Surveyors and mapping contractors need an RTK mapping quadcopter that one person can carry to site by car, set up by hand and fly over several plots a day. On most flights it carries a survey camera and records its position to a few centimetres by satellite. On others the camera comes off and the aircraft lifts a heavier instrument or a delivery load. It works outdoors from rough ground and is sometimes caught in light rain.

The customer's camera is fixed. Its body is 100 x 74 mm, with two M3 threads 54 mm apart in each of its two sides. With its 24 mm lens it weighs 0.4 kg. It looks straight down, and its 36 x 24 mm sensor lies with the long side across the aircraft. It needs 12 V and a trigger signal. The aircraft must also broadcast remote identification.

This is a premium product: buyers weigh reliability and flight time before price. The maker is a small drone workshop that builds about 100 a year by hand. It has no budget for moulds or dies, and it can't balance motors or propellers itself.

| Need | Target or limit |
|---|---|
| Heaviest lifted load, camera off | 9.1 kg |
| Hover time with camera | 30 min (not with the heaviest load) |
| Thrust at heaviest take-off | at least 2 x weight |
| Take-off mass with camera | at most 12.5 kg |
| Packed plan size over airframe and motors; propellers off | at most 650 x 650 mm |
| Clear height under the lens on the ground | at least 180 mm |
| Aircraft parts in the picture | none |
| Setting up and packing the airframe | by hand; whatever moves is held in both positions |
| Camera if its mounting tears | stays on the aircraft |
| Weather | light rain |

**Design reasoning**

**What the targets ask**

With the camera I budget 10.7 kg. With the 0.6 kg camera and mount off and 9.1 kg on, that becomes 19.2 kg, or 188 N. Twice that over four rotors is 94 N each. I size the arms for 116 N each. Flown light at full thrust, the aircraft pulls about 4 g, which sets the loads on packs and camera.

**Decisions**

1. **Large, slow propellers.** Hover power falls as diameter rises. I choose 610 mm folding propellers and allow 1,250 W in hover. At 457 mm the same weight takes about 1,250 x 610/457 = 1,670 W, and the 780 Wh that the packs give above their landing reserve last only 28 minutes.
   - The motor is a bought 150 rpm/V unit with its speed controller and tube clamp, delivered balanced, as are the propellers.
   - Hover takes 0.8 N m and the full load 0.8 x 19.2/10.7 = 1.4 N m, against 1.6 N m rated.
   - At 6,000 rpm I expect 101 to 107 N a rotor. The lower figure is the hover thrust scaled with speed: 26.2 x (6,000/3,060)² = 101 N. Torque there is 0.8 x (6,000/3,060)² = 3.1 N m, against a 3.5 N m peak.

2. **Arms that wrap round the body.** Fixed arms lose. Neighbouring 610 mm discs need axes more than 610 mm apart, and with 76 mm pods that is over 686 mm. Arms that fold downward lose too, because thrust then tries to turn the hinge itself.
   - I hinge each arm on a vertical pivot and swing it 134 degrees clockwise.
   - Each arm carries an eye 192 mm from its pivot, the distance to the next corner's lock pin. Four pins therefore hold the arms both open and folded.
   - The folded pods end about 280 mm from the centre.

3. **A hinge that shares the lift.** Thrust puts 116 N x 0.33 m = 38 N m on the joint.
   - The lock pin passes through a tongue at the bottom of the socket, and the socket's upper part bears on the block. By their distances from the arm's line the pin takes 18/32 of the moment: 38 x 18/32 / 0.036 = 600 N. The pivot takes the rest.
   - Both pins are hardened 420 stainless. The 5 mm pivot turns in bronze bushes in both plates.
   - The socket stops on a land beside the lock. Toward the pivot the block stands back 1.5 mm, so an error in the block's place isn't multiplied at the lock.
   - The pin has 0.08 mm of play in both block and tongue, which grows about tenfold at the motor, to as much as 1.6 mm. That stays open: if the arms rattle in test flights, the pins must fit closer.

4. **Carbon arms in aluminium sockets.** The tube is 30 x 27 mm. At the socket's mouth it sees 116 x 0.274 = 32 N m, and over a 912 mm³ section modulus that is 35 MPa. Steel dowels set the angle of socket and collar, and a screw that of the motor.

5. **Leads that survive folding.** Two power leads and a signal lead run inside each tube. Folding draws 27 mm from a loop in the bay that has at least 36 mm to give. A tie behind the plug keeps the movement off the contacts. At the hinge the leads lie on two flares of 10 mm radius and a roller.

6. **Two milled plates.** A moulded shell needs tooling we can't pay for. Carbon plates would need an insert for every thread. I mill a 5 mm belly and a 6 mm deck from 6061, 41 mm apart on four hinge blocks.
   - Diamond pockets 5 mm deep lighten the deck and leave a 1 mm floor against rain.
   - The heavy load hangs on four M4 blind nuts, 60 x 90 mm round the centre. At full thrust each takes about 9.1 x 9.81 x 2.2/4 = 49 N.

7. **Legs outside the picture.** Legs of 16 mm carbon tube, splayed 21 degrees, put the belly 361 mm up.
   - From the lens, the front feet lie about 183 mm to the side and 147 mm ahead at 215 mm depth. Those are tangents of 0.85 and 0.68; the picture ends at 0.75 and 0.5. Vertical legs at the same roots would stand in it.
   - At full load a leg carries 47 N, or 17 N across its length. Over 351 mm that is 5.9 N m, or 36 MPa. A 2 g landing on two legs makes it about 140 MPa.
   - A cam clamp releases each leg by hand for packing.

8. **A soft camera mount.** Six hollow rubber dampers of 2.1 N/mm carry 0.6 kg. They swing at √(12,600/0.6)/2π = 23 Hz, under half the rotors' 51 Hz in hover. Two steel pins with clips hang through two of the dampers in case the rubber tears.

9. **Antenna beside the packs.** In the middle of the deck it would need a mast above the batteries. At the side, a short leaning carbon mast brings its top within 5 mm of theirs. I estimate its first frequency at 148 Hz, still to be tested. That is above the rotors' 100 Hz and the blades' 137 Hz at full load, but hard climbs pass through it. If the receiver loses its fix there, the mast must be made stiffer.

10. **Supply.** Two 6-cell 22 Ah packs in series give 44.4 V and 977 Wh. Plain lithium-polymer packs of their size and mass hold 16 Ah, or 710 Wh: with a fifth kept for landing, an 11.5 kg aircraft would hover on them for only 24 minutes. I choose semi-solid cells instead, at 488/1.95 = 250 Wh/kg. They are weaker in bursts: 220 A is their full 10 C. The full load needs about 3,000 W, or 68 A, through 90 A connectors. Each arm has its own 60 A fuse. No fuse is common to all, since it would drop the aircraft.

**How the pieces are made**

- Plates, blocks, rails, leg sockets and cam levers: milled 6061, anodised. Pockets have rounded corners for the cutter.
- Arm sockets: turned, then milled square to the hinge.
- Pivots and lock pins: turned, hardened and ground.
- Panels, collars, harness guides and damper bars: printed in PA12. At 100 sets a year, scoops and hollows cost no tooling.
- Hinge guards and camera bracket: laser-cut and bent sheet.
- Bought: motors, propellers, carbon tubes, packs, dampers, radio, flight controller, satellite receiver and identification beacon.

**Assembly and service**

1. Press bushes and load nuts into the belly. Screw on leg sockets and hinge blocks.
2. Fit the end panels, radio, boards and flight controller.
3. Build each arm on the bench. Lay it beside its corner, plug it in and tie its leads down.
4. Drop in the lock pins and springs, screw down the deck and fit the knobs.
5. Slide in the arms and push each pivot down through the deck.
6. Fit the rails, antenna and side covers, then the legs, camera mount, propellers and packs.

The side covers slide out for access to the plugs. To lift the deck, first unplug the antenna, draw the pivots and lay the arms down. To fold, unplug the packs, turn the front right rotor clear of the antenna, and bring all four arms part of the way before any goes home.

**Check against the brief**

| Target | Verdict |
|---|---|
| 9.1 kg load | Not shown yet: 1.4 N m of 1.6 N m rated, but 1.5 N m if the aircraft with its camera comes out at 11.5 kg, which is too close for an estimate. The torque must be measured, and a stronger motor chosen if it passes 1.6 N m. At 20.0 kg loaded, hover lasts about 18 min to empty packs |
| 30 min hover | Met by calculation, with the usual fifth of the charge kept for landing: 977 x 0.8 = 781 Wh. At 11.5 kg hover takes 1,250 x (11.5/10.7)^1.5 = 1,390 W, so they last about 34 min; at 10.7 kg, 37 min. That sum rests on estimated power, which may come out 12% higher at most, so the 30 min are to be flown |
| Thrust 2 x weight | 4 x 101/196 = 2.06 by the lower estimate, if the loaded aircraft comes out at 20.0 kg; to be tested, and mass must come off if it falls short. In bursts only: up to 4 x 55 = 220 A then passes the 90 A connectors. Before release the packs must be shown to give this without thrust falling below 2 x weight, and the connectors to carry it without overheating |
| 12.5 kg | 10.7 kg budgeted, but the pieces may add up to about 11.5 kg; to be weighed |
| 650 mm packed | Met: about 560 mm. Taking the propellers off needs a hex key, for four screws each |
| 180 mm under the lens | Met: 210 mm with the cap on |
| Clear picture | Met: even from the back of the lens the front feet lie at 147/262 = 0.56 ahead, and the picture ends at 0.5 |
| Set up and packed by hand | Met for the arms: the lock pins hold them open and folded. The cams hold and release the legs, but a holder for the packed legs isn't in the model yet and must be added |
| Camera retained | Two clipped pins are there to hold it; a drop with torn rubber is to be tested |
| Light rain | To be tested. The side covers' lead notches are open above and rely on drain holes; if water reaches the boards, they need seals |
| Remote identification | Beacon fitted |
| Position to a few centimetres | Not shown: flights over surveyed marks must prove it, with the antenna's offset from the camera corrected: 150 mm sideways, 36 mm back and about 250 mm up |
| Camera supply and trigger | Provided through the payload board: 12 V, 2 A for the camera's 0.5 A |
| Rough ground | Feet about 380 mm apart; landings on slopes to be tested, with the feet set wider apart if it tips |

There is no main switch: the supply is cut by pulling the pack plugs. The hand passes the rear propellers on its way there, so the radio's kill command must stop the motors first.

design.py (build123d, millimetres) builds the pieces and their assembly, and ends with product, the parts list, where each made piece names the folder of its shop programs. Its other words: bodies: what moves as one, the first standing still; joins: how the copies of a body hold; joints: a tree, each at 0 in the pose drawn; holds_by: the pair that keeps a setting, or hand, or load; stops: copies that meet at the end of a range; springs: their two ends; cables: drawn only; order: each copy with the way it comes from, and how far; show: about six seconds of the product at work; comes_out: pulls right out; in_place: wound, tied or threaded where it sits; yearly: how many are made in a year; spec: the ratings, loads, sizes and flows of such a product; drives: what moves each axis; tools: tool points with their payload; balances: it walks, flies, swims or balances. Part 1 of 4:

FILE: design.py
"""Folding RTK mapping quadcopter, ready for work, with its blades folded. The nose points to +y."""
import functools
import math

from build123d import *


# Body
BELLY_Z, BELLY_T, BAY_H, DECK_T = 361, 5, 41, 6
FLOOR_Z = BELLY_Z + BELLY_T
DECK_Z = FLOOR_Z + BAY_H
TOP_Z = DECK_Z + DECK_T
HALF, CORNER_HALF = 107, 21
POCKET_DEPTH, POCKET_R, DECK_POCKET_DEPTH = 3, 2.2, 4
LATTICE_X, LATTICE_STEP, LATTICE_ROWS, LATTICE_RIB = 45, 13.5, 6, 3
LATTICE_DEPTH = 5  # the floor of its cells keeps rain out of the bay
LOAD_THREADS = (60, 90)  # four M4 round the centre of gravity carry the lifted load in place of the camera mount, on screws that go 6 mm in
LOAD_NUT_D, LOAD_NUT_H, LOAD_NUT_FLANGE, LOAD_NUT_THREAD = 6.5, 9, (9, 1.5), 7.5  # blind nuts: a screw that is too long bottoms in steel, 3.5 mm under the power board
SPARE_THREADS_AT = [(-98, y) for y in (24, 12, -15, -27)]
WINDOW_AT, WINDOW_SIZE = (-77, -8), (30, 44)
USB_AT, USB_SLOT, USB_BOSS = [(-77, 20), (-63, -56)], (9.4, 4), (18, 9)
RECESS_AT, RECESS_SIZE = (-78.5, 29.5), (25, 8)
GROMMET_AT, GROMMET_HOLE = (92, 50), 7
WHIP_AT, SMA_HOLE, SMA_D, SMA_PITCH = [(53, -87), (-53, -87)], 6.5, 6.35, 0.706  # SMA bulkhead, 1/4-36

# Screws
CLEAR = {2: 2.2, 2.5: 2.7, 3: 3.2, 4: 4.2}
PITCH = {2: 0.4, 2.5: 0.45, 3: 0.5, 4: 0.7, 5: 0.8, 6: 1}
SINK_D, SUNK_HEAD_D, SUNK_HEAD_H, LEAD_IN = 6.3, 5.5, 1.65, 0.4  # countersink for ISO 7046 M3

# Arm hinge: x runs out along the diagonal from the block's face
HINGE_R, BLOCK_HALF, BLOCK_WALL, BLOCK_FRONT, BLOCK_BOSS_R = 154, 20.5, 2.5, 5, 4
STOP_FROM, BLOCK_RELIEF = 7, 1.5  # the socket stops on a land beside the lock; toward the pivot the block's face stands back
PIVOT_AT, LOCK_AT = (2, -18), (-6.5, 14)
BLOCK_SCREWS = [(-49, 16.5), (-49, -16.5), (-25, 16.5), (-25, -16.5), (-16.5, 16.5), (-13, -16.5)]
BLOCK_DOWELS = [((a[0] + b[0]) / 2, a[1]) for a, b in zip(BLOCK_SCREWS[2:4], BLOCK_SCREWS[4:])]  # they set the block to the pivot's bush in the belly
DECK_DOWEL, DOWELLED_CORNERS, DOWEL_SLOT_L = BLOCK_DOWELS[1], (0, 2), 4  # the deck finds two dowels only, one with a round seat and one with a slot that points at it
DOWEL_D, DOWEL_L, DOWEL_IN, DOWEL_PLAY, DOWEL_ROOM = 3, 8, 5, 0.02, 0.6
BLOCK_THREAD, BLOCK_SLANT, BLOCK_INSIDE_R = 8, 10.5, 4.2
WEB_AT, WEB_W, WEB_H = (-38.5, 0), 8, 7
BLOCK_WINDOW_D, BLOCK_WINDOWS = 12, [(-37, 14), (-37, 30)]
WAY_Y, WAY_W, WAY_H, WAY_DEPTH, THROAT_H = -1.25, 15.5, 21, 10, 17.5  # way for the harness and its XT60 plug
FLARE_R, BUSH_FLARE_AT, GUIDE_FLARE_AT, GUIDE_L, GUIDE_BORE = 10, (-9.5, -14), (9, -12), 10, 21  # the folded harness lies on two flares and the roller
GUARD_T, GUARD_H, GUARD_FLAT, GUARD_LIP, GUARD_X, GUARD_SCREWS_Z = 0.5, 40, 6, 7, -13.5, (20.5, 26.5)
PLUG_SCREW_AT, PLUG_SINK_D = (-20.8, 29), 5
PIVOT_D, BUSH_D, BUSH_L, BUSH_FLANGE_D, BUSH_FLANGE_T = 5, 7, 3.5, 9, 0.5
PIVOT_L, PIVOT_THREAD, BUSH_SEAT, BUSH_EDGE = 51, 5, BUSH_L + 0.6, 0.2  # the pivot goes in through the deck and ends flush with it; an M2.5 screw draws it
KNUCKLE_D, KNUCKLE_H, ROLLER_D, ROLLER_BORE, ROLLER_L, SPACER_L = 9, 9, 8, 5.1, 13, 8.7
RUN, LOCK_PLAY, END_PLAY = 0.04, 0.08, 0.1  # clearance of turned pins, of the lock pin, and of the socket between its bushes
BARREL_R, TONGUE_R, TONGUE_TOP, SLOT_H = 6.5, 6.3, 7, 7.5
LOCK_D, LOCK_STEM_D, LOCK_LIFT, LOCK_BORE, LOCK_FLOOR, LOCK_COLLAR_H = 6, 5, 8, 9, 12, 3
LOCK_TIP_Z, LOCK_THREAD, LOCK_GUIDE_D = 1, 10, 5.2
LOCK_FLATS, LOCK_FLATS_L, LOCK_FLATS_Z = 4, 4, BAY_H + DECK_T / 2  # for a 4 mm spanner; they come out of the deck when the pin is lifted
SPRING_WIRE, SPRING_D, SPRING_COILS, SPRING_FREE = 0.8, 8.2, 10, 38  # 11 N shut, 18 N lifted
SPRING_FITTED = BAY_H - LOCK_FLOOR - LOCK_COLLAR_H
KNOB_D, KNOB_NECK_Z, KNOB_RISE = 20, BAY_H + DECK_T + 0.5, 15.5

# Arm: x runs along the tube from the middle of its socket
DIHEDRAL, ARM_START = 3.7, 21
TUBE_D, TUBE_BORE, TUBE_FROM, TUBE_L, GLUE_GAP = 30, 27, -7, 270, 0.1
SOCKET_HALF, SOCKET_H, SOCKET_MOUTH, SOCKET_CABLE_D = 17, BAY_H - 2 * BUSH_FLANGE_T - END_PLAY, 36, 22
SOCKET_FLARE = [(SOCKET_MOUTH, 16.2), (13, 19), (6, 21.6), (2, 27)]  # (x, radius): the cone, then its flare
SOCKET_BLANK_R, SOCKET_DIMPLE, SOCKET_SPOTS_X, SOCKET_SPOTS_Z = 31.5, 0.6, 7.5, (26.5, 31.5)
TUBE_PIN_X, PIN_HOLE, COLLAR_PIN_IN, POD_PIN_X = -1, 3.05, 6, -69  # three pins clock socket, collar and pod to the tube
POD_PIN_L, POD_PIN_HEAD = 4, (6, 0.8)  # the pod's pin is a low-head M3 screw, whose tip ends flush with the tube's bore
KNUCKLE_FLOOR, FLANK_DIMPLE, FLAT_DIMPLE = -13.9, (15.5, 11, 33), (17, 11, 28)  # dimples: x, length, width
COLLAR_X, COLLAR_W, COLLAR_TOP, COLLAR_SCREW_Y, COLLAR_EAR_H, COLLAR_DROP, COLLAR_GAP = 161, 9, 19, 20.5, 12, 30, 0.4
EYE_Y, EYE_T, EYE_CHAMFER = -31, 6, 1
MOTOR_X = 310

# Pod of the bought propulsion unit: the origin is where the motor's axis meets the tube's
POD_H, POD_R, POD_BACK, POD_NECK, POD_FLARE_X, POD_NOSE, POD_CHIN = 16.5, 38, -92, 20, -50, 49, 42.5
POD_ROOM_HALF, POD_CEILING, POD_FLOOR, POD_EDGE_R = 30.5, 13, -10, 3
TUBE_END = TUBE_FROM + TUBE_L - MOTOR_X
SEAT_END_R, CLAMP_GAP, EAR_TOP, EAR_BOTTOM = 6, 0.4, 6, -10
CLAMP_SCREWS = [(x, y) for x in (-85.5, -76.5) for y in (21.5, -21.5)]
NOSE_SCREWS, NOSE_BORE_D, NOSE_BORE_DEPTH, NOSE_THREAD = [(27, 16.5), (27, -16.5)], 6, 6.5, 7
RIDGE_FOOT, RIDGE_END, RIDGE_ANGLE, RIDGE_TOP, BROW_X, BROW_ANGLE = 17, -53, 30, 17.5, 41, 30
CLAMP_BOSS_R, BAND_R, BAND_W, NOSE_RIBS, NOSE_RIB_R = 4.3, 18, 9, [(39, 15.6), (39, -15.6)], 1.5
FIN_SLOT, FIN_PITCH, FIN_FIRST, FIN_COUNT, FIN_TOP, FIN_DEPTH, FIN_NOTCH = 2.5, 4.5, -67.5, 23, -5, 3.5, 3
POD_FEET, POD_FOOT_D, POD_FOOT_H = [(-6.75, 15), (-6.75, -15)], 8, 3
LEAD_SLOT_AT, LEAD_SLOT = (0, 25), (17, 7)
PHASE_LEADS, PHASE_LEAD_D = [(x, LEAD_SLOT_AT[1]) for x in (-4.5, 0, 4.5)], 3.5  # 14 AWG
LAMP_H, LAMP_NECK, LAMP_NECK_H, LAMP_WALL_X = 12, 19, 9, 38
ESC_T, ESC_THREAD = 3, 5.8

# Motor, in the pod's heights
STATOR_D, STATOR_BORE, STATOR_Z, STACK, WINDING, SLOTS, POLES = 62, 38, 21, 18, 2.5, 24, 28
BEARING_D, BEARING_W, SHAFT_D, CARRIER_TOP, CARRIER_WAIST = 22, 6, 10, 40, 19.5  # bearing 6900
BALL_CIRCLE_R, BALL_R = (BEARING_D + SHAFT_D) / 4, 1.6
SPIGOT_D, SPIGOT_H, CARRIER_FOOT_D, MOTOR_PCD, MOTOR_THREAD = 25, 2, 41, 31, 7.5
INNER_D, RETAINER_T, SHAFT_HEAD_H, SHAFT_THREAD, PRESS, PRELOAD_T = 13, 1.5, 2, 8, 0.03, 0.8
BELL_D, BELL_BORE, BELL_BOTTOM, BELL_CEILING, BELL_TOP, BELL_ROOM_D = 71, 69, 18, 42.5, 49, 61
BELL_GROOVES, BELL_GROOVE_W, BELL_GROOVE_D = (41, 43.6, 46.2), 1.8, 64
FAN_BLADES, FAN_IN, FAN_OUT, FAN_RIB, FAN_TOP = 8, 16, 33, 3, 47.8
RING_Z, RING_H, YOKE_BORE, AIR_GAP = 20, 20, 66, 0.4

# Bought propeller, 24 x 8 inch: x runs through the two blade pivots
BLADE_PIVOT, HUB_R, HUB_T, HUB_GAP, HUB_PLATE_T, HUB_MIDDLE = 24, 9, 7, 7.5, 3, (29, 23)
HUB_SCREWS, PILLAR_GAP, HUB_PILOT = [(x, y) for x in (7.5, -7.5) for y in (8, -8)], 7, SHAFT_HEAD_H + 0.3
CAP_W, CAP_H, CAP_SCREW_X = 12, 4, 12
ROOT_R, ROOT_T, SLEEVE_D, SLEEVE_BORE, BLADE_WASHER_T, BLADE_FOLD = 9, 7, 6, 4.1, 0.25, 93
BLADE_ROWS = [  # from the pivot: leading edge, trailing edge, pitch angle, thickness
    (9, 7, -7, 0, 3.6), (15, 9.6, -11, 3, 3.8), (22, 12.6, -19.5, 7, 4), (30, 15.5, -27, 10, 4.2), (40, 17.5, -33, 12, 4.2),
    (52, 18.3, -35.6, 13, 4.2), (68, 18.5, -36, 13.3, 4), (90, 18.2, -34.6, 13, 3.8), (120, 16.9, -31.2, 12, 3.4),
    (150, 15.4, -27.6, 10.6, 3), (180, 13.8, -24, 9.2, 2.6), (210, 12, -20.4, 8.1, 2.2), (240, 10.2, -16.8, 7.2, 1.8),
    (260, 8.9, -14.4, 6.7, 1.6), (270, 8.2, -13.1, 6.4, 1.4), (277, 6.4, -11.2, 6.3, 1.3), (281, 2.5, -7, 6.2, 1.1)]
BLADE_CAMBER, BLADE_EDGE = 0.035, 0.8

# Leg: z runs up the leg to the belly
LEG_R, LEG_SPLAY, LEG_D, LEG_BORE, LEG_SEAT, LEG_L = 130.5, 21, 16, 14, 11, 368
LEG_BASE, LEG_BASE_H, LEG_SOCKET_D, LEG_SOCKET_L, LEG_SCREW_Z = (22, 23), 13, 19.5, 33.5, -17.5
LEG_SCREWS, LEG_THREAD, LEG_BORE_D = [(x, y) for x in (-5, 7.5) for y in (7.5, -7.5)], 6, LEG_D + 0.05
CAM_AT, LEG_EAR_R, LEG_EAR_HALF, SLIT_W, SLIT_SAW_D, SLIT_SAW_AT = (15.5, -28), 5.5, 5.5, 1.5, 50, (23, -39)
CAM_R, CAM_THROW, CAM_PAST, CAM_W, CAM_WASHER_T, LEVER_L = 6, 0.6, 0.15, 11, 1, 39
DRAG_BOSS_R, DRAG_BOSS_Y, DRAG_SCREW_L, CAM_PIN_D, FORK_W, FORK_ROOM = 3.5, 11.3, 4, 4, 5.4, 4.3
LEG_BLEND_R, LEG_BLEND_ANGLE = 5, 55  # the blend from sleeve to base runs out at the two bosses
LEVER_SWIVEL = (21, 21, -35, 3)  # how far each lever is turned about its bolt
LEVER_OPEN = (141, 141, 157, 141)  # there it meets the belly
FOOT_D, FOOT_L, FOOT_END_R = 22, 37, 8

# Panels: y runs out from the plates' edge, z up from the floor
PANEL_Y, PANEL_T, PANEL_H, PANEL_HALF, PANEL_FOOT_T = -6, 2, 40.8, 71.6, 3.5
FRONT_SCREWS, REAR_SCREWS = [(13, -12), (-13, -12)], [(25, -12), (-25, -12)]
COVER_SCREWS, LEAD_NOTCH_W, LEAD_NOTCH_Y = [(50, -3), (-50, -3)], 4, 2  # set screws from below pin each side cover, which slides out for service
SCOOP_X, SCOOP_W, NOSE_Y, NOSE_HALF, NOSE_ROOM, FACE_T, PILOT_Z, PILOT_HOLES = 52, 25, 8, 25.5, 22, 3.5, 20.5, 30
FACE_SCREW_Y, FACE_SEAT_X, CHIN_Y, CHIN_T, CHIN_DRAINS = 4.5, 24, 4.3, 2.5, [(11, 7), (-11, 7)]
FACE_SCREWS, NOSE_FOOT, FACE_TAB, SEAM = [(1, 5.5), (1, 24), (-1, 5.5), (-1, 30)], (33, 0.2), (9.5, 8.5), 0.4  # side and height of each screw; seams mark two tabs on the right
REAR_Y, REAR_T, INLET_X, INLET_Z, INLET_SCREW, INLET_BODY, XT90_PITCH, PLUG_L = 5, 2.5, 24, 20, 16.5, (22, 11), 11, 15  # XT90 socket

# Packs, rails and satellite antenna; the packs are strapped on for flight
PACK, PACK_X, PAD, PAD_CORNER = (66, 194, 79), 52.5, (54, 170, 3), 3
RAIL_L, RAIL_T, RAIL_OFFSET, RAIL_FLANGE, RAIL_SCREWS_Y, RAIL_SLOTS_Y = 160, 3, 6, 4.5, (-72, -9, 9, 72), (-57, -41, -23, 23, 41, 57)
RAIL_CORNER = 6  # cut off, so that a driver reaches the deck's screws
LUG_SPAN, LUG_H, LUG_L, LUG_SLOT, LUG_SLOT_Z, STRAP_Y, STRAP_W = 81, 13, 35, (29, 3.2), 6.6, 61, 25
STALK_FROM, STALK_TO, STALK_H, DISH_D, DISH_H, PUCK_D, PUCK_SCREW_Y = 16, 51, 57, 74, 10, 70, 24
STALK_NECK, STALK_NECK_R, STALK_FLANGE_T, STALK_WINDOW, DISH_POCKET = (15, 17), 4, 2.5, (8, 4), 10
STALK_FOOT_T, STALK_FOOT_X, STALK_FOOT_HALF, STALK_FOOT_R, STALK_FOOT_GAP = 3, (-4, 27), 17, 3, 0.2
MAST_D, MAST_BORE, MAST_L, MAST_IN = 10, 8, 74, 5.2  # a carbon tube stiffens the neck, and the antenna's plug passes its bore
RTK_LEAD_D, LEAD_BUSH_L, LEAD_BUSH_OUT = 3, 6, 2.5  # four cores; a split bush grips the lead where it leaves mast and foot

# Camera mount; it is screwed on for mapping
MOUNT_Y, BAR_R, BAR_W, BAR_T, BAR_SCREW, DAMPER_OFFSET = 35, 66, 20, 7, 24, 10.5
DAMPER_D, DAMPER_H, DAMPER_NECK, DAMPER_WEB, DAMPER_LIP, DAMPER_LIP_T, DAMPER_BORE = 17.5, 14, 10, 3, 16, 2, 5
DAMPER_WALL, DAMPER_RELIEF = 1, 0.6  # 2.1 N/mm each: the camera sags 0.5 mm and swings at 23 Hz, under half the rotors' speed in hover
CARRIER_T, CARRIER_BOLTS, CARRIER_PORTS = 5, [(26, 25), (-26, 25), (0, 12), (17, -15), (-17, -15)], [(17, 10), (-17, 10)]
CARRIER_PORT_D, CARRIER_LOBE_R, CARRIER_NOTCH_R = 10, 11, 4
CARRIER_Z = BELLY_Z - BAR_T - DAMPER_H - CARRIER_T
SAFETY_D, SAFETY_L, SAFETY_HOLE, SAFETY_HEAD_D, SAFETY_HEAD_H, CLIP_HOLE_D = 3, 30, 27, DAMPER_NECK + 2, 1.5, 1.3
SAFETY_GRIP_D, SAFETY_GRIP_L = DAMPER_BORE + 0.2, DAMPER_LIP_T + DAMPER_WEB  # only the damper's upper end grips the pin
BRACKET_T, BRACKET_R, BRACKET_H, CAMERA, CAMERA_DROP, CAMERA_SCREW = 2, 2, 69, (100, 74, 34), 68, (27, 6)
LENS_MOUNT_H, LENS_L, FILTER_D, LENS_CAP_D, LENS_CAP_H = 5, 47, 49, 54, 4.5  # filter thread M49

# Electronics
POWER_AT, POWER_SIZE, POWER_HOLES = (0, -48), (110, 70), [(50, -30), (-50, -30), (32, 30), (-32, 30), (0, -4)]
PAYLOAD_AT, PAYLOAD_SIZE, PAYLOAD_HOLES = (-77, -8), (34, 62), (22, 54)
BOARD_T, BOARD_CORNER, SOLDER_HOLE, BOARD_SPACER, SPACER_STUD, SPACER_THREAD = 1.6, 3, 2.7, 6, 4, 4  # the studs end inside the belly
POWER_SOCKETS = [(-23, 30), (-12, 30), (12, 30), (23, 30)]  # on the power board: payload, flight controller twice, radio
TERMINALS_AT, TERMINAL, TERMINAL_THREAD = [(10.5, 12), (-10.5, 12)], (13, 13, 9.5), 8  # plus and minus, on the power board
TERMINAL_PITCH, TERMINAL_ROWS, TERMINAL_HOLE, TERMINAL_PIN, TERMINAL_PIN_L = 2.54, 5, 1.45, 1.13, 3.5  # the corners of the square pins bite into the plated holes
RING_LUG_W, RING_LUG_T, RING_LUG_L, RING_LUG_BARREL, RING_LUG_NECK, PACK_LEAD_D = 12, 1.5, 24, 8, (7, 14), 5.5  # M6, 8 AWG
LUG_SLEEVE_T, CONTACT_WASHER = 0.6, (12, 6.1, 1.2)
BARRIER_WALL, BARRIER_GAP, BARRIER_FOOT_T, BARRIER_Z = 1.5, 0.3, 3, (7, 17, 20)  # the terminals' guard: underside of its troughs, top of their walls, top of its spine
PAYLOAD_IN, PAYLOAD_OUT = [(0, -25.5), (-12.5, 14)], [(-8, -12.5), (8, 11)]  # power and signals, on the payload board
CONNECTORS_AT = [(45, 22, 90), (-45, 22, 90), (-42, -4, 180), (42, -4, 0)]  # on the power board; each arm's harness stays in its own quarter of the bay
SADDLE, SADDLE_BEHIND, SADDLE_FLOOR, TIE_W, TIE_T, TIE_Z = (10, 10, 7.4), 13, 2, 3.6, 1, 4.4  # a tie holds each harness down just behind its plug
BUNDLE, BUNDLE_Z, BRAID_T = [(4, 2.05, 0), (4, -2.05, 0), (3, 0, 3)], 10, 0.6  # plus, minus and signal lead in their braid: diameter, across, up
XT60, XT60_PITCH, XT60_BACK, XT60_SHOULDER, XT60_NOSE = (16, 15.6, 8.2), 7.2, 1.5, 8, 7.5  # XT60
XT30, XT30_PITCH, XT30_SHOULDER, XT30_NOSE = (10.2, 5.2, 10.5), 5, 5, 5.5  # XT30
SIGNAL_PLUG, SIGNAL_SEAT, SIGNAL_SOCKETS = (6.2, 4.2, 5.7), 4, [(14, 17), (-14, 17), (-14, 25), (14, 25)]  # JST GH, on the flight controller, one for each arm
RTK_SOCKET_AT, RTK_SOCKET, RTK_SOCKET_SCREW = (93, 6), (9, 10, 7), 9  # at the bay's edge, behind the right side cover
PLUG_GRIP = 0.04
CONTROLLER_Y, CONTROLLER, TAPE_T, RADIO_Y, RADIO, RADIO_SCREW_X = 22, (48, 62, 12), 2, 74, (54, 28, 15), 31
BEACON_AT, BEACON, BEACON_SCREWS = (68.5, -7), (65, 76, 14), [(-8.5, 32), (-8.5, -32)]

ARMS = range(4)
BOTTOM, TOP = (Align.CENTER, Align.CENTER, Align.MIN), (Align.CENTER, Align.CENTER, Align.MAX)


def sin(a):
    return math.sin(math.radians(a))


def cos(a):
    return math.cos(math.radians(a))


def level(z):
    return Plane.XY.offset(z)


def across(y):
    """The x-z plane at y; it faces -y."""
    return Plane.XZ.offset(-y)


def grid(size, at=(0, 0)):
    return [(at[0] + i * size[0] / 2, at[1] + j * size[1] / 2) for i in (1, -1) for j in (1, -1)]


def plan(place, x=0, y=0):
    return tuple((place * Pos(x, y)).position)[:2]


def corner(k):
    """Corner k, counted anticlockwise from the front right, on the ground."""
    return Rot(0, 0, 45 + 90 * k) * Pos(HINGE_R, 0, 0)


def hinge(k):
    return corner(k) * Pos(0, 0, FLOOR_Z)


ARM_IN_HINGE = Pos(ARM_START, 0, BAY_H / 2) * Rot(0, -DIHEDRAL, 0)


def arm(k):
    return hinge(k) * ARM_IN_HINGE


def pod(k):
    return arm(k) * Pos(MOTOR_X, 0, 0)


def hub(k):
    return pod(k) * Pos(0, 0, BELL_TOP) * Rot(0, 0, 90)


def hand(k):
    """1 for a rotor that turns anticlockwise."""
    return 1 if k % 2 == 0 else -1


def root(k, i):
    """Pivot i of propeller k, on the hub's face; both blades are folded toward the body."""
    side = hand(k) * (1, -1)[i]
    return hub(k) * Pos(side * BLADE_PIVOT, 0, HUB_T) * Rot(0, 0, 90 - side * (90 - BLADE_FOLD))


def leg_top(k):
    return corner(k) * Pos(LEG_R - HINGE_R, 0, BELLY_Z)


def leg(k):
    return leg_top(k) * Rot(0, -LEG_SPLAY, 0)


def cam_bolt(k):
    return leg(k) * Pos(CAM_AT[0], 0, CAM_AT[1]) * Rot(0, LEVER_SWIVEL[k], 0)


CAM_PIN_Y = LEG_EAR_HALF + CAM_WASHER_T + CAM_R + CAM_THROW


def lever(k):
    return cam_bolt(k) * Pos(0, -CAM_PIN_Y, 0)


def panel(turn):
    return Rot(0, 0, turn) * Pos(0, HALF, FLOOR_Z)


FRONT, REAR, SIDES = panel(0), panel(180), [panel(-90), panel(90)]
RAILS = [Pos(side * PACK_X, 0, TOP_Z) * Rot(0, 0, turn) * Pos(LUG_SPAN / 2 + RAIL_OFFSET, 0, 0) for side in (1, -1) for turn in (0, 180)]
PACKS = [Pos(side * PACK_X, 0, TOP_Z) for side in (1, -1)]
STALK = RAILS[0] * Pos(0, 0, RAIL_T)
MAST_IN_STALK = Pos(STALK_FROM, 0, 0) * Rot(0, math.degrees(math.atan2(STALK_TO - STALK_FROM, STALK_H)), 0) * Pos(0, 0, -MAST_IN)
MAST, PUCK = STALK * MAST_IN_STALK, STALK * Pos(STALK_TO, 0, STALK_H + DISH_H)
INLETS = [REAR * Pos(x, REAR_Y, INLET_Z) * Rot(-90, 0, 0) for x in (-INLET_X, INLET_X)]
PILOT = FRONT * Pos(0, NOSE_Y, PILOT_Z) * Rot(-90, 0, 0)
BAR_PLACES = [Rot(0, 0, a) * Pos(BAR_R, 0, 0) * Rot(0, 0, 90) for a in (30, 150, 270)]
BARS = [Pos(0, MOUNT_Y, BELLY_Z) * place for place in BAR_PLACES]
DAMPERS_AT = [plan(place, x) for place in BAR_PLACES for x in (-DAMPER_OFFSET, DAMPER_OFFSET)]
MOUNT = Pos(0, MOUNT_Y, CARRIER_Z)
SAFETIES = [Pos(0, MOUNT_Y, BELLY_Z - BAR_T + DAMPER_WEB + DAMPER_LIP_T) * Pos(*DAMPERS_AT[i]) * Rot(0, 0, a) for i, a in ((0, -30), (3, 92))]
CLIPS = [place * Pos(0, 0, -SAFETY_HOLE) * Rot(flip, 0, 0) for place, flip in zip(SAFETIES, (0, 180))]
SURVEY = MOUNT * Pos(0, 1, -CAMERA_DROP)
LENS = SURVEY * Pos(0, 0, -LENS_MOUNT_H)
MOTOR_SCREWS = [(MOTOR_PCD / 2 * cos(a), MOTOR_PCD / 2 * sin(a)) for a in range(45, 360, 90)]
BOARD_POSTS = [plan(Pos(*POWER_AT), *at) for at in POWER_HOLES] + grid(PAYLOAD_HOLES, PAYLOAD_AT)
PANEL_SCREWS_AT = [plan(p, *at) for p, spots in ((FRONT, FRONT_SCREWS), (REAR, REAR_SCREWS)) for at in spots]
COVER_SCREWS_AT = [plan(side, *at) for side in SIDES for at in COVER_SCREWS]
RADIO_SCREWS_AT = [(x, RADIO_Y) for x in (RADIO_SCREW_X, -RADIO_SCREW_X)]
BAR_SCREWS_AT = [plan(bar, x) for bar in BARS for x in (-BAR_SCREW, BAR_SCREW)]
BEACON_SCREWS_AT = [plan(Pos(*BEACON_AT), *at) for at in BEACON_SCREWS]
DECK_SCREWS_AT = [plan(corner(k), *at) for k in ARMS for at in BLOCK_SCREWS]
BELLY_SCREWS_AT = [plan(corner(k), *at) for k in ARMS for at in BLOCK_SCREWS + [WEB_AT]]
DOWELS_AT = [plan(corner(k), *at) for k in ARMS for at in BLOCK_DOWELS]
DECK_SEAT_AT, DECK_SLOT_AT = [plan(corner(k), *DECK_DOWEL) for k in DOWELLED_CORNERS]
SADDLES = [Pos(*POWER_AT, FLOOR_Z) * Pos(x, y) * Rot(0, 0, a) * Pos(XT60_SHOULDER + XT60[0] + SADDLE_BEHIND, 0) for x, y, a in CONNECTORS_AT]
FLOOR_SCREWS_AT = [plan(saddle) for saddle in SADDLES] + [plan(Pos(*RTK_SOCKET_AT), 0, y) for y in (RTK_SOCKET_SCREW, -RTK_SOCKET_SCREW)]
LEG_SCREWS_AT = [plan(leg_top(k), *at) for k in ARMS for at in LEG_SCREWS]
RAIL_SCREWS_AT = [plan(rail, 0, y) for rail in RAILS for y in RAIL_SCREWS_Y]
PIVOTS_AT, LOCKS_AT = [plan(corner(k), *PIVOT_AT) for k in ARMS], [plan(corner(k), *LOCK_AT) for k in ARMS]
BELLY_THREADS_AT = PANEL_SCREWS_AT + COVER_SCREWS_AT + SPARE_THREADS_AT + RADIO_SCREWS_AT + BAR_SCREWS_AT + BOARD_POSTS + FLOOR_SCREWS_AT
DOWEL_SEAT_D, DOWEL_SEAT = DOWEL_D + DOWEL_PLAY, DOWEL_L - DOWEL_IN + DOWEL_ROOM

# A folded arm brings the eye of its collar under the lock pin of the next corner.
NEXT_LOCK = Vector(plan(corner(0).inverse(), *LOCKS_AT[3])) - Vector(PIVOT_AT)
EYE_X = PIVOT_AT[0] + math.sqrt(NEXT_LOCK.length ** 2 - (EYE_Y - PIVOT_AT[1]) ** 2)
FOLD = math.degrees(math.atan2(EYE_Y - PIVOT_AT[1], EYE_X - PIVOT_AT[0]) - math.atan2(NEXT_LOCK.Y, NEXT_LOCK.X))
FOOT_END = FOOT_END_R + (BELLY_Z - FOOT_END_R - (FOOT_D / 2 - FOOT_END_R) * sin(LEG_SPLAY)) / cos(LEG_SPLAY)


def rounded(points):
    """A face through corners (x, y) or (x, y, radius)."""
    spots, marks = [Vector(*p[:2]) for p in points], []
    for i, p in enumerate(points):
        here = spots[i]
        a, b = (spots[i - 1] - here).normalized(), (spots[(i + 1) % len(spots)] - here).normalized()
        r, half = p[2] if len(p) > 2 else 0, a.get_angle(b) / 2
        reach = r * cos(half) / sin(half)
        marks.append((here + a * reach, here + (a + b).normalized() * (r / sin(half) - r) if r else None, here + b * reach))
    edges = []
    for i, (start, middle, end) in enumerate(marks):
        if (start - marks[i - 1][2]).length > 1e-6:
            edges.append(Edge.make_line(marks[i - 1][2], start))
        if middle is not None:
            edges.append(Edge.make_three_point_arc(start, middle, end))
    face = Face(Wire(edges))
    return face if face.normal_at().Z > 0 else -face


def both_sides(points, axis="x"):
    """Half an outline, continued by its mirror image about that axis."""
    flip = (lambda p: (p[0], -p[1], *p[2:])) if axis == "x" else (lambda p: (-p[0], *p[1:]))
    return points + [flip(p) for p in reversed(points) if flip(p)[:2] != tuple(p[:2])]


def sharp(sketch):
    """The corners of a sketch at which its outline isn't smooth."""
    def ways(v):
        return [e % 0 if (e @ 0 - Vector(v)).length < 1e-5 else -(e % 1) for e in sketch.edges() if not e.is_closed and min((e @ t - Vector(v)).length for t in (0, 1)) < 1e-5]
    return [v for v in sketch.vertices() if len(w := ways(v)) == 2 and w[0].get_angle(w[1]) < 179]


def turned(points, mode=Mode.ADD):
    """Revolves corners (radius, z) or (radius, z, corner radius) about z."""
    revolve(Plane.XZ * rounded(points), Axis.Z, mode=mode)


def prism(plane, points, amount, mode=Mode.ADD, both=False):
    extrude(plane * rounded(points), amount, dir=plane.z_dir, both=both, mode=mode)


def holes(plane, spots, d, depth):
    """Round holes that go down from a plane."""
    with Locations(plane), Locations(*spots):
        Cylinder(d / 2, depth, align=TOP, mode=Mode.SUBTRACT)


def tapped(plane, spots, size, depth):
    """Blind threads, with the tap drill three pitches deeper."""
    holes(plane, spots, size, depth)
    holes(plane, spots, size - PITCH[size], depth + 3 * PITCH[size])


def sunk(plane, spots, depth):
    """Countersunk holes for M3."""
    holes(plane, spots, CLEAR[3], depth)
    with Locations(plane), Locations(*spots):
        Cone(0, SINK_D / 2, SINK_D / 2, align=TOP, mode=Mode.SUBTRACT)


def seats(plane, spots, d, depth):
    """Holes for a fit, with a lead-in."""
    holes(plane, spots, d, depth)
    with Locations(plane), Locations(*spots):
        Cone(d / 2 - LEAD_IN, d / 2 + LEAD_IN, 2 * LEAD_IN, align=TOP, mode=Mode.SUBTRACT)


def under(z):
    """The underside at z, as a plane to drill from: y is mirrored on it."""
    return Plane((0, 0, z), (1, 0, 0), (0, 0, -1))


def mirrored(spots):
    return [(x, -y) for x, y in spots]


def ring(outside, bore, height):
    with BuildPart() as part:
        Cylinder(outside / 2, height, align=BOTTOM)
        Cylinder(bore / 2, height, align=BOTTOM, mode=Mode.SUBTRACT)
    return part.part


# ---------------------------------------------------------------- frame

def plate_outline():
    waist = HALF * math.sqrt(2) - CORNER_HALF - HINGE_R
    ears = [(waist, -CORNER_HALF, 5), (-6, -CORNER_HALF, 5), (-1, -24.5, 4), (9, -24.5, 6), (9, 18, 6), (-1, 18, 5), (-4, CORNER_HALF, 4), (waist, CORNER_HALF, 5)]
    return rounded([(*plan(corner(k), x, y), r) for k in ARMS for x, y, r in ears])


def lattice():
    """The diamond pockets under one pack; those at the field's edge are halves."""
    reach, cells = LATTICE_STEP - LATTICE_RIB / math.sqrt(2), []
    for j in range(-LATTICE_ROWS, LATTICE_ROWS + 1):
        for i in (-1, 1) if j % 2 else (0,) if abs(j) == LATTICE_ROWS else (-2, 0, 2):
            tips = [(a, b) for a, b in ((1, 0), (0, 1), (-1, 0), (0, -1)) if abs(i + a) <= 2 and abs(j + b) <= LATTICE_ROWS]
            cells.append(rounded([(LATTICE_X + i * LATTICE_STEP + a * reach, j * LATTICE_STEP + b * reach, POCKET_R) for a, b in tips]))
    return cells


def dowel_slot(over=0):
    with BuildSketch() as sketch, Locations(DECK_SLOT_AT):
        SlotOverall(DOWEL_SLOT_L + 2 * over, DOWEL_SEAT_D + 2 * over, rotation=math.degrees(math.atan2(DECK_SLOT_AT[1], DECK_SLOT_AT[0])))
    return sketch.sketch


def make_deck():
    with BuildPart() as part:
        extrude(plate_outline(), DECK_T)
        with BuildSketch(level(DECK_T - LATTICE_DEPTH)):
            add(lattice())
            mirror(about=Plane.YZ)
        extrude(amount=LATTICE_DEPTH, mode=Mode.SUBTRACT)
        with BuildSketch(level(DECK_T)):
            with GridLocations(165, 54, 2, 2):
                RectangleRounded(13, 51, POCKET_R)
            with Locations(*[corner(k) * Pos(-13, -2) for k in ARMS]):
                RectangleRounded(17, 17, POCKET_R)
        extrude(amount=-DECK_POCKET_DEPTH, mode=Mode.SUBTRACT)
        sunk(level(DECK_T), DECK_SCREWS_AT, DECK_T)
        holes(level(DECK_T), RAIL_SCREWS_AT, 3, DECK_T)
        seats(under(0), mirrored(LOCKS_AT), LOCK_GUIDE_D, DECK_T)
        seats(under(0), mirrored(PIVOTS_AT), BUSH_D, BUSH_SEAT)
        seats(level(DECK_T), PIVOTS_AT, LOCK_GUIDE_D, DECK_T)
        seats(under(0), mirrored([DECK_SEAT_AT]), DOWEL_SEAT_D, DOWEL_SEAT)
        extrude(dowel_slot(), DOWEL_SEAT, mode=Mode.SUBTRACT)
        extrude(dowel_slot(LEAD_IN), LEAD_IN, taper=45, mode=Mode.SUBTRACT)
    return part.part


def belly_pockets():
    with BuildSketch() as sketch:
        add(rounded([(3, 60), (28, 60), (69, 101), (3, 101)]))
        add(rounded([(3, -60), (28, -60), (44, -76), (44, -94), (62, -94), (69, -101), (3, -101)]))
        for spot, angle, width in ((PANEL_SCREWS_AT[0], 90, 8), (PANEL_SCREWS_AT[3], -90, 8), (BAR_SCREWS_AT[1], -45, 11)):
            with Locations(Pos(*spot) * Rot(0, 0, angle)):
                SlotCenterPoint((5, 0), (0, 0), width, mode=Mode.SUBTRACT)
        with Locations(RADIO_SCREWS_AT[0], (14.5, 60)):
            Circle(3, mode=Mode.SUBTRACT)
        with Locations(BELLY_SCREWS_AT[0]):
            Circle(8, mode=Mode.SUBTRACT)
        for side in (1, -1):
            add(rounded([(71, side * 39), (101, side * 39), (101, side * 69)]))
        fillet(sharp(sketch), POCKET_R)
        mirror(about=Plane.YZ)
        with Locations(*[corner(k) * Pos(-68, 0) for k in ARMS]):
            RectangleRounded(44, 22, POCKET_R)
        with Locations(USB_AT[1]):
            SlotOverall(*USB_BOSS, mode=Mode.SUBTRACT)
        fillet(sharp(sketch), POCKET_R)
        with Locations(RECESS_AT):
            RectangleRounded(*RECESS_SIZE, POCKET_R)
        with Locations((0, 13)):
            RectangleRounded(68, 50, POCKET_R)
        with Locations(BEACON_AT):
            RectangleRounded(36, 46, POCKET_R)
    return sketch.sketch


def make_belly():
    with BuildPart() as part:
        extrude(plate_outline(), BELLY_T)
        extrude(belly_pockets(), POCKET_DEPTH, dir=(0, 0, 1), mode=Mode.SUBTRACT)
        with BuildSketch():
            with Locations(WINDOW_AT):
                RectangleRounded(*WINDOW_SIZE, 3)
            with Locations(*USB_AT):
                SlotOverall(*USB_SLOT)
        extrude(amount=BELLY_T, mode=Mode.SUBTRACT)
        top = level(BELLY_T)
        sunk(under(0), mirrored(BELLY_SCREWS_AT), BELLY_T)
        holes(top, LEG_SCREWS_AT + BEACON_SCREWS_AT, CLEAR[3], BELLY_T)
        holes(top, BELLY_THREADS_AT, 3, BELLY_T)
        seats(top, grid(LOAD_THREADS), LOAD_NUT_D, BELLY_T)
        holes(top, WHIP_AT, SMA_HOLE, BELLY_T)
        holes(top, [GROMMET_AT], GROMMET_HOLE, BELLY_T)
        seats(top, PIVOTS_AT, BUSH_D, BUSH_SEAT)
        seats(top, DOWELS_AT, DOWEL_SEAT_D, DOWEL_SEAT)
    return part.part


def make_load_nut():
    """Its knurled shank is pressed in from the bay, and the load draws its flange onto the floor."""
    r, flange, top = (LOAD_NUT_D + 0.05) / 2, LOAD_NUT_FLANGE[0] / 2, BELLY_T + LOAD_NUT_FLANGE[1]
    with BuildPart() as part:
        turned([(0, 0.2), (r - 0.3, 0.2), (r, 0.5), (r, BELLY_T), (flange, BELLY_T), (flange, top), (r, top), (r, LOAD_NUT_H, 1), (0, LOAD_NUT_H)])
        holes(under(0), [(0, 0)], 4, LOAD_NUT_THREAD)
    return part.part


def harness_way(gap=0):
    """The window in the block's face."""
    with BuildSketch(Plane.YZ) as sketch, Locations((WAY_Y, BAY_H / 2)):
        RectangleRounded(WAY_W - 2 * gap, WAY_H - 2 * gap, POCKET_R - gap)
    return sketch.sketch


def make_hinge_block():
    back, inner = BLOCK_SCREWS[0][0] - BLOCK_BOSS_R, BLOCK_HALF - BLOCK_WALL
    boss = BLOCK_SCREWS[0][1] - BLOCK_BOSS_R
    fork = [(back, boss, 3.5), (back + 8.5, boss, 3), (back + 11.5, inner, BLOCK_INSIDE_R), (-32, inner, BLOCK_INSIDE_R), (-29, boss, 3)]
    face = [(-BLOCK_RELIEF, BLOCK_SLANT - BLOCK_RELIEF - BLOCK_HALF), (-BLOCK_RELIEF, STOP_FROM - 2, BLOCK_INSIDE_R), (0, STOP_FROM), (0, BLOCK_HALF, BARREL_R)]
    with BuildPart() as part:
        prism(level(0), [(back, -BLOCK_HALF, 3.5), (-BLOCK_SLANT, -BLOCK_HALF), *face, (back, BLOCK_HALF, 3.5), *fork,
                         (-15, boss, 3.2), (-10, 7, 3.2), (-BLOCK_FRONT, 7, BLOCK_INSIDE_R), (-BLOCK_FRONT, -7.5, BLOCK_INSIDE_R), (-9, -boss, BLOCK_INSIDE_R), *[(x, -y, r) for x, y, r in reversed(fork)]], BAY_H)
        front, rear = WEB_AT[0] + WEB_W / 2, WEB_AT[0] - WEB_W / 2
        prism(level(0), both_sides([(rear, boss - 5, BLOCK_INSIDE_R), (rear - 5, boss), (rear - 5, inner + 1), (front + 7, inner + 1), (front + 7, boss), (front, boss - 7, BLOCK_INSIDE_R)]), WEB_H)
        x, y = LOCK_AT
        prism(level(0), [(x - BARREL_R, y - 11), (5, y - 11), (5, y + 11), (x - BARREL_R, y + 11)], SLOT_H, Mode.SUBTRACT)
        seats(level(BAY_H), [LOCK_AT], LOCK_BORE, BAY_H - LOCK_FLOOR)
        holes(level(BAY_H), [LOCK_AT], LOCK_D, BAY_H)
        tapped(level(BAY_H), BLOCK_SCREWS, 3, BLOCK_THREAD)
        tapped(under(0), mirrored(BLOCK_SCREWS), 3, BLOCK_THREAD)
        seats(level(BAY_H), [DECK_DOWEL], DOWEL_D - PRESS, DOWEL_IN + DOWEL_ROOM)
        seats(under(0), mirrored(BLOCK_DOWELS), DOWEL_D - PRESS, DOWEL_IN + DOWEL_ROOM)
        extrude(harness_way(), -WAY_DEPTH, mode=Mode.SUBTRACT)
        holes(across(-BLOCK_HALF), BLOCK_WINDOWS, BLOCK_WINDOW_D, 2 * BLOCK_HALF)
        holes(across(-BLOCK_HALF), [(GUARD_X, z) for z in GUARD_SCREWS_Z], 2.5, 9)
        holes(across(boss - 1), [PLUG_SCREW_AT], 3, 10)
        with Locations(across(BLOCK_HALF)), Locations(PLUG_SCREW_AT):
            Cone(PLUG_SINK_D / 2, 0, PLUG_SINK_D / 2, align=BOTTOM, mode=Mode.SUBTRACT)
        holes(level(WEB_H), [WEB_AT], 3, WEB_H)
    return part.part


GUARD_AT = Vector(0.1 - BLOCK_SLANT, -BLOCK_HALF, 0.5)
GUARD_HOLES = [(GUARD_X - GUARD_AT.X, z - GUARD_AT.Z) for z in GUARD_SCREWS_Z]

def make_hinge_guard():
    """A strip over the block's slanted face that keeps the harness out of the hinge."""
    t, reach = GUARD_T, GUARD_T * sin(22.5) / cos(22.5)
    lip = (GUARD_LIP * cos(45), GUARD_LIP * sin(45))
    with BuildPart() as part:
        prism(level(0), [(-GUARD_FLAT, 0), (0, 0, t), lip, (lip[0] + t * sin(45), lip[1] - t * cos(45)), (reach, -t, 2 * t), (-GUARD_FLAT, -t)], GUARD_H)
        holes(across(-t), GUARD_HOLES, CLEAR[2.5], t)
    return part.part


BUSH_PROFILE = [((BUSH_D + PRESS) / 2 - 0.3, -BUSH_L), ((BUSH_D + PRESS) / 2, 0.3 - BUSH_L), ((BUSH_D + PRESS) / 2, 0), (BUSH_FLANGE_D / 2, 0)]
BUSH_RIM = [(BUSH_FLANGE_D / 2, BUSH_FLANGE_T - BUSH_EDGE), (BUSH_FLANGE_D / 2 - BUSH_EDGE, BUSH_FLANGE_T)]
BUSH_MOUTH = [(PIVOT_D / 2 + 0.3, BUSH_FLANGE_T), (PIVOT_D / 2, BUSH_FLANGE_T - 0.3)]


def make_pivot_bush():
    with BuildPart() as part:
        turned([(PIVOT_D / 2, -BUSH_L), *BUSH_PROFILE, *BUSH_RIM, *BUSH_MOUTH])
    return part.part


def make_harness_bush():
    """Its lips bear on the inside of the block. The harness bends over its flare at three diameters, and the arm's plug passes its throat."""
    back, near, far = BUSH_FLARE_AT[0] - 2.5, WAY_Y - WAY_W / 2, WAY_Y + WAY_W / 2 - 1.2
    with BuildPart() as part:
        extrude(Pos(back, 0, 0) * harness_way(GLUE_GAP), -BLOCK_RELIEF - back)
        with Locations((-BLOCK_FRONT, WAY_Y, BAY_H / 2)):
            Box(2, 7, WAY_H + 4, align=(Align.MAX, Align.CENTER, Align.CENTER))
        with BuildSketch(level(BAY_H / 2)):
            add(rounded([(back - 1, near), (0, near), (0, far), (back - 1, far)]))
            with Locations(BUSH_FLARE_AT):
                Circle(FLARE_R, mode=Mode.SUBTRACT)
        extrude(amount=THROAT_H / 2, both=True, mode=Mode.SUBTRACT)
    return part.part


def make_pivot():
    with BuildPart() as part:
        Cylinder((PIVOT_D - RUN) / 2, PIVOT_L, align=BOTTOM)
        chamfer(part.edges().filter_by(GeomType.CIRCLE), LEAD_IN)
        tapped(level(PIVOT_L), [(0, 0)], 2.5, PIVOT_THREAD)
    return part.part


def pivot_ring(length):
    with BuildPart() as part:
        Cylinder(ROLLER_D / 2, length, align=BOTTOM)
        seats(level(length), [(0, 0)], ROLLER_BORE, length)
        seats(under(0), [(0, 0)], ROLLER_BORE, length)
    return part.part


def make_pivot_roller():
    """The harness rolls over it between the two flares as the arm folds."""
    return pivot_ring(ROLLER_L)


def make_pivot_spacer():
    return pivot_ring(SPACER_L)


LOCK_SHOULDER, LOCK_TOP = BAY_H - LOCK_LIFT, KNOB_NECK_Z + LOCK_THREAD
LOCK_PROFILE = [(2.3, LOCK_TIP_Z), ((LOCK_D - LOCK_PLAY) / 2, LOCK_TIP_Z + 1.5), ((LOCK_D - LOCK_PLAY) / 2, LOCK_FLOOR), (LOCK_BORE / 2 - 0.1, LOCK_FLOOR),
                (LOCK_BORE / 2 - 0.1, LOCK_FLOOR + LOCK_COLLAR_H), (3.2, LOCK_FLOOR + LOCK_COLLAR_H), (3.2, LOCK_SHOULDER),
                (LOCK_STEM_D / 2, LOCK_SHOULDER), (LOCK_STEM_D / 2, LOCK_TOP - 0.6), (LOCK_STEM_D / 2 - 0.6, LOCK_TOP)]


def make_lock_pin():
    """Its collar stops it in the barrel, and its shoulder under the deck when it is lifted."""
    with BuildPart() as part:
        turned([(0, LOCK_TIP_Z), *LOCK_PROFILE, (0, LOCK_TOP)])
        with Locations(level(LOCK_FLATS_Z)), GridLocations(LOCK_FLATS + 1, 0, 2, 1):
            Box(1, LOCK_STEM_D, LOCK_FLATS_L, mode=Mode.SUBTRACT)
    return part.part


def make_lock_spring():
    return ring(SPRING_D, SPRING_D - 2 * SPRING_WIRE, SPRING_FITTED)


def make_knob():
    with BuildPart() as part:
        with Locations((0, 0, KNOB_RISE)):
            Sphere(KNOB_D / 2)
        Cylinder(4, KNOB_RISE, align=BOTTOM)
        holes(under(0), [(0, 0)], LOCK_STEM_D, LOCK_THREAD)
    return part.part


# ---------------------------------------------------------------- arm

SOCKET_BACK = LOCK_AT[0] - TONGUE_R - ARM_START - 2


KNUCKLE_SCREWS_Z = (BUSH_FLANGE_T + KNUCKLE_H / 2, BUSH_FLANGE_T + SOCKET_H - KNUCKLE_H / 2)
TUBE_PIN = Pos(ARM_START + TUBE_PIN_X, 0, BUSH_FLANGE_T + SOCKET_DIMPLE)
COLLAR_PIN, POD_PIN = Pos(0, 0, -TUBE_D / 2 - COLLAR_PIN_IN), Pos(POD_PIN_X, 0, RIDGE_TOP)


def knuckle_gap():
    """Seen from the side: x along the arm, y up."""
    low, high, end = BUSH_FLANGE_T + KNUCKLE_H, BUSH_FLANGE_T + SOCKET_H - KNUCKLE_H, PIVOT_AT[0] + KNUCKLE_D / 2 + 1
    return [(-8, low), (end, low, 2.1), (end, high, 2.1), (-8, high)]


def make_arm_socket():
    """Built along its tube; the flats, the knuckles and the tongue are square to the hinge."""
    square = ARM_IN_HINGE.inverse()
    low, high = BUSH_FLANGE_T, BUSH_FLANGE_T + SOCKET_H
    flat = lambda z: Plane(square * Pos(0, 0, z))
    flank = lambda y: Plane(square * across(y).location)
    (px, py), (lx, ly), k = PIVOT_AT, LOCK_AT, KNUCKLE_D / 2
    with BuildPart() as part:
        with BuildSketch(flat(low)) as body:
            add(rounded([(0, -SOCKET_HALF), (62, -SOCKET_HALF), (62, SOCKET_HALF), (0, SOCKET_HALF, 6)]))
            with Locations(PIVOT_AT):
                Circle(k)
            fillet(min(sharp(body), key=lambda v: v.X), 4.2)
        extrude(amount=SOCKET_H)
        prism(flat(low), [(lx - TONGUE_R, ly - TONGUE_R, TONGUE_R), (6, ly - TONGUE_R), (6, SOCKET_HALF), (0, SOCKET_HALF, 4), (lx + 3, ly + TONGUE_R, 4), (lx - TONGUE_R, ly + TONGUE_R, TONGUE_R)], TONGUE_TOP - low)
        with BuildSketch():
            with BuildLine():
                mouth, waist, bend, lip = SOCKET_FLARE
                Polyline(lip, (lip[0], SOCKET_BLANK_R), (SOCKET_BACK, SOCKET_BLANK_R), (SOCKET_BACK, 0), (SOCKET_MOUTH, 0), mouth, waist)
                ThreePointArc(waist, bend, lip)
            make_face()
        revolve(axis=Axis.X, mode=Mode.INTERSECT)
        seats(Plane.YZ.offset(SOCKET_MOUTH), [(0, 0)], TUBE_D + GLUE_GAP, SOCKET_MOUTH - TUBE_FROM)
        holes(Plane.YZ.offset(SOCKET_MOUTH), [(0, 0)], SOCKET_CABLE_D, SOCKET_MOUTH - SOCKET_BACK)
        prism(flank(KNUCKLE_FLOOR), knuckle_gap(), KNUCKLE_D + 2, Mode.SUBTRACT)
        with BuildSketch(flank(-SOCKET_HALF), flank(SOCKET_HALF - SOCKET_DIMPLE)):
            with Locations((FLANK_DIMPLE[0], BAY_H / 2)):
                RectangleRounded(*FLANK_DIMPLE[1:], 2.5)
        extrude(amount=-SOCKET_DIMPLE, mode=Mode.SUBTRACT)
        with BuildSketch(flat(low), flat(high - SOCKET_DIMPLE)):
            with Locations((FLAT_DIMPLE[0], 0)):
                RectangleRounded(*FLAT_DIMPLE[1:], 2.5)
        extrude(amount=SOCKET_DIMPLE, mode=Mode.SUBTRACT)
        seats(flat(high), [PIVOT_AT], PIVOT_D, SOCKET_H)
        seats(flat(TONGUE_TOP), [LOCK_AT], LOCK_D, TONGUE_TOP)
        holes(flank(py - k), [(px, z) for z in KNUCKLE_SCREWS_Z], 2, k)
        holes(flank(SOCKET_HALF - 2), [(SOCKET_SPOTS_X, z) for z in SOCKET_SPOTS_Z], 2, 3)
        holes(flat(low + 9), [(ARM_START + TUBE_PIN_X, 0)], DOWEL_D - PRESS, 9)
    return part.part


def make_arm_tube():
    """Its three holes are drilled in one jig."""
    with BuildPart() as part:
        with BuildSketch(Plane.YZ.offset(TUBE_FROM)):
            Circle(TUBE_D / 2)
            Circle(TUBE_BORE / 2, mode=Mode.SUBTRACT)
        extrude(amount=TUBE_L)
        with Locations(ARM_IN_HINGE.inverse() * TUBE_PIN, Pos(COLLAR_X, 0, 0) * COLLAR_PIN, Pos(MOTOR_X, 0, -DOWEL_L) * POD_PIN):
            Cylinder(PIN_HOLE / 2, DOWEL_L + 1, align=BOTTOM, mode=Mode.SUBTRACT)
    return part.part


def make_harness_guide():
    """A saddle that covers the edge of the socket's way on the pivot's side. Its ring lies in the tube, where the tube's pin clocks it."""
    square, (x, y), end = ARM_IN_HINGE.inverse(), GUIDE_FLARE_AT, ARM_START + TUBE_FROM + GUIDE_L - 1
    with BuildPart() as part:
        prism(Plane(square), [(x - FLARE_R, y - 1), (end, y - 1), (end, y + FLARE_R, 6), (x - FLARE_R, y + FLARE_R, FLARE_R)], BAY_H)
        Cylinder(SOCKET_CABLE_D / 2 - GLUE_GAP, 4 * ARM_START, rotation=(0, 90, 0), mode=Mode.INTERSECT)
        r, tail = TUBE_BORE / 2 - GLUE_GAP, TUBE_FROM + GUIDE_L
        revolve(rounded([(TUBE_FROM, GUIDE_BORE / 2), (tail, GUIDE_BORE / 2), (tail, r - 0.8), (tail - 0.8, r), (TUBE_FROM, r)]), Axis.X)
        with Locations(square * TUBE_PIN):
            Cylinder(CLEAR[3] / 2, DOWEL_L + 1.5, align=BOTTOM, mode=Mode.SUBTRACT)
    return part.part


COLLAR_SCREWS = [(0, COLLAR_SCREW_Y), (0, -COLLAR_SCREW_Y)]
COLLAR_HALF = COLLAR_SCREW_Y + COLLAR_W / 2


def make_collar_cap():
    with BuildPart() as part:
        prism(Plane.YZ, both_sides([(COLLAR_HALF, COLLAR_GAP), (COLLAR_HALF, COLLAR_EAR_H, 1), (COLLAR_HALF - COLLAR_W, COLLAR_EAR_H), (8, COLLAR_TOP, 3)], "y"), COLLAR_W / 2, both=True)
        holes(Plane.YZ.offset(COLLAR_W), [(0, 0)], TUBE_D, 2 * COLLAR_W)
        holes(level(COLLAR_EAR_H), COLLAR_SCREWS, 3.3, COLLAR_EAR_H)
    return part.part


def make_collar():
    """Its eye lies level with the tongue of the socket, and is chamfered to find the slot."""
    eye = Plane(Pos(-COLLAR_X, 0, 0) * ARM_IN_HINGE.inverse() * Pos(EYE_X, EYE_Y, TONGUE_TOP - EYE_T))
    with BuildPart() as part:
        with BuildSketch(eye) as lug:
            Circle(BARREL_R - 0.1)
            add(rounded([(3, 3), (-7.5, 14), (-13, 14), (-13, 7), (-3, -3)]))
            fillet(sharp(lug), 1.5)
        extrude(amount=EYE_T)
        chamfer(part.faces().filter_by(eye).edges(), EYE_CHAMFER)
        seats(eye.offset(EYE_T), [(0, 0)], LOCK_D + 0.4, EYE_T)
        prism(Plane.YZ, [(COLLAR_HALF, -COLLAR_GAP), (-COLLAR_HALF, -COLLAR_GAP), (-COLLAR_HALF, -COLLAR_DROP, 1), (7, -COLLAR_DROP, 3), (COLLAR_HALF, -12, 3)], COLLAR_W / 2, both=True)
        holes(Plane.YZ.offset(COLLAR_W), [(0, 0)], TUBE_D, 2 * COLLAR_W)
        holes(level(0), COLLAR_SCREWS, 2.3, 11)
        holes(level(0), [(0, 0)], PIN_HOLE, TUBE_D / 2 + COLLAR_PIN_IN)
    return part.part


# ---------------------------------------------------------------- pod

FLARE_ANGLE = math.degrees(math.atan2(POD_NECK, POD_FLARE_X) - math.acos(POD_R / math.hypot(POD_NECK, POD_FLARE_X)))
FLARE_END = (POD_R * cos(FLARE_ANGLE), POD_R * sin(FLARE_ANGLE))
NOSE_HALF_OUTLINE = [(25, 17), (POD_NOSE - 1.5, 15, 4), (POD_NOSE, 0, 70)]


def pod_half_width(x):
    if x > FLARE_END[0]:
        return math.sqrt(POD_R ** 2 - x ** 2)
    return POD_NECK + max(x - POD_FLARE_X, 0) * (FLARE_END[1] - POD_NECK) / (FLARE_END[0] - POD_FLARE_X)


def pod_outline(nose):
    with BuildSketch() as sketch:
        Circle(POD_R)
        add(rounded(both_sides([(POD_BACK, POD_NECK, 4), (POD_FLARE_X, POD_NECK, 20), FLARE_END])))
        add(rounded(both_sides(nose)))
        fillet(sharp(sketch), 7)
    return sketch.sketch


def pod_ears():
    (back, y), (front, _) = CLAMP_SCREWS[0], CLAMP_SCREWS[2]
    with BuildSketch() as sketch:
        add(rounded(both_sides([(back - CLAMP_BOSS_R, y), (front + CLAMP_BOSS_R, y)])))
        with Locations(*CLAMP_SCREWS):
            Circle(CLAMP_BOSS_R)
    return sketch.sketch


def pod_room():
    with BuildSketch() as sketch:
        add(rounded(both_sides([(TUBE_END, 13, 4), (-36, 16, 10), (-15, POD_ROOM_HALF, 20), (20, POD_ROOM_HALF, 12), (21.5, 11.5, 4), (LAMP_WALL_X, 11.5, 3.2)])))
    return sketch.sketch


def tube_seat(side):
    """The seat of the 30 mm tube; the tube stops where it rounds off."""
    revolve(Plane.XZ * rounded([(POD_BACK - 1, 0), (TUBE_END + SEAT_END_R, 0), (TUBE_END + SEAT_END_R, side * TUBE_D / 2, SEAT_END_R), (POD_BACK - 1, side * TUBE_D / 2)]), Axis.X, mode=Mode.SUBTRACT)


def ridge_shelf(side):
    y = side * RIDGE_FOOT
    return rounded([(POD_BACK - 4, y), (RIDGE_END + 4, y, 3.2), (RIDGE_END + 4, 1.8 * y), (POD_BACK - 4, 1.8 * y)])
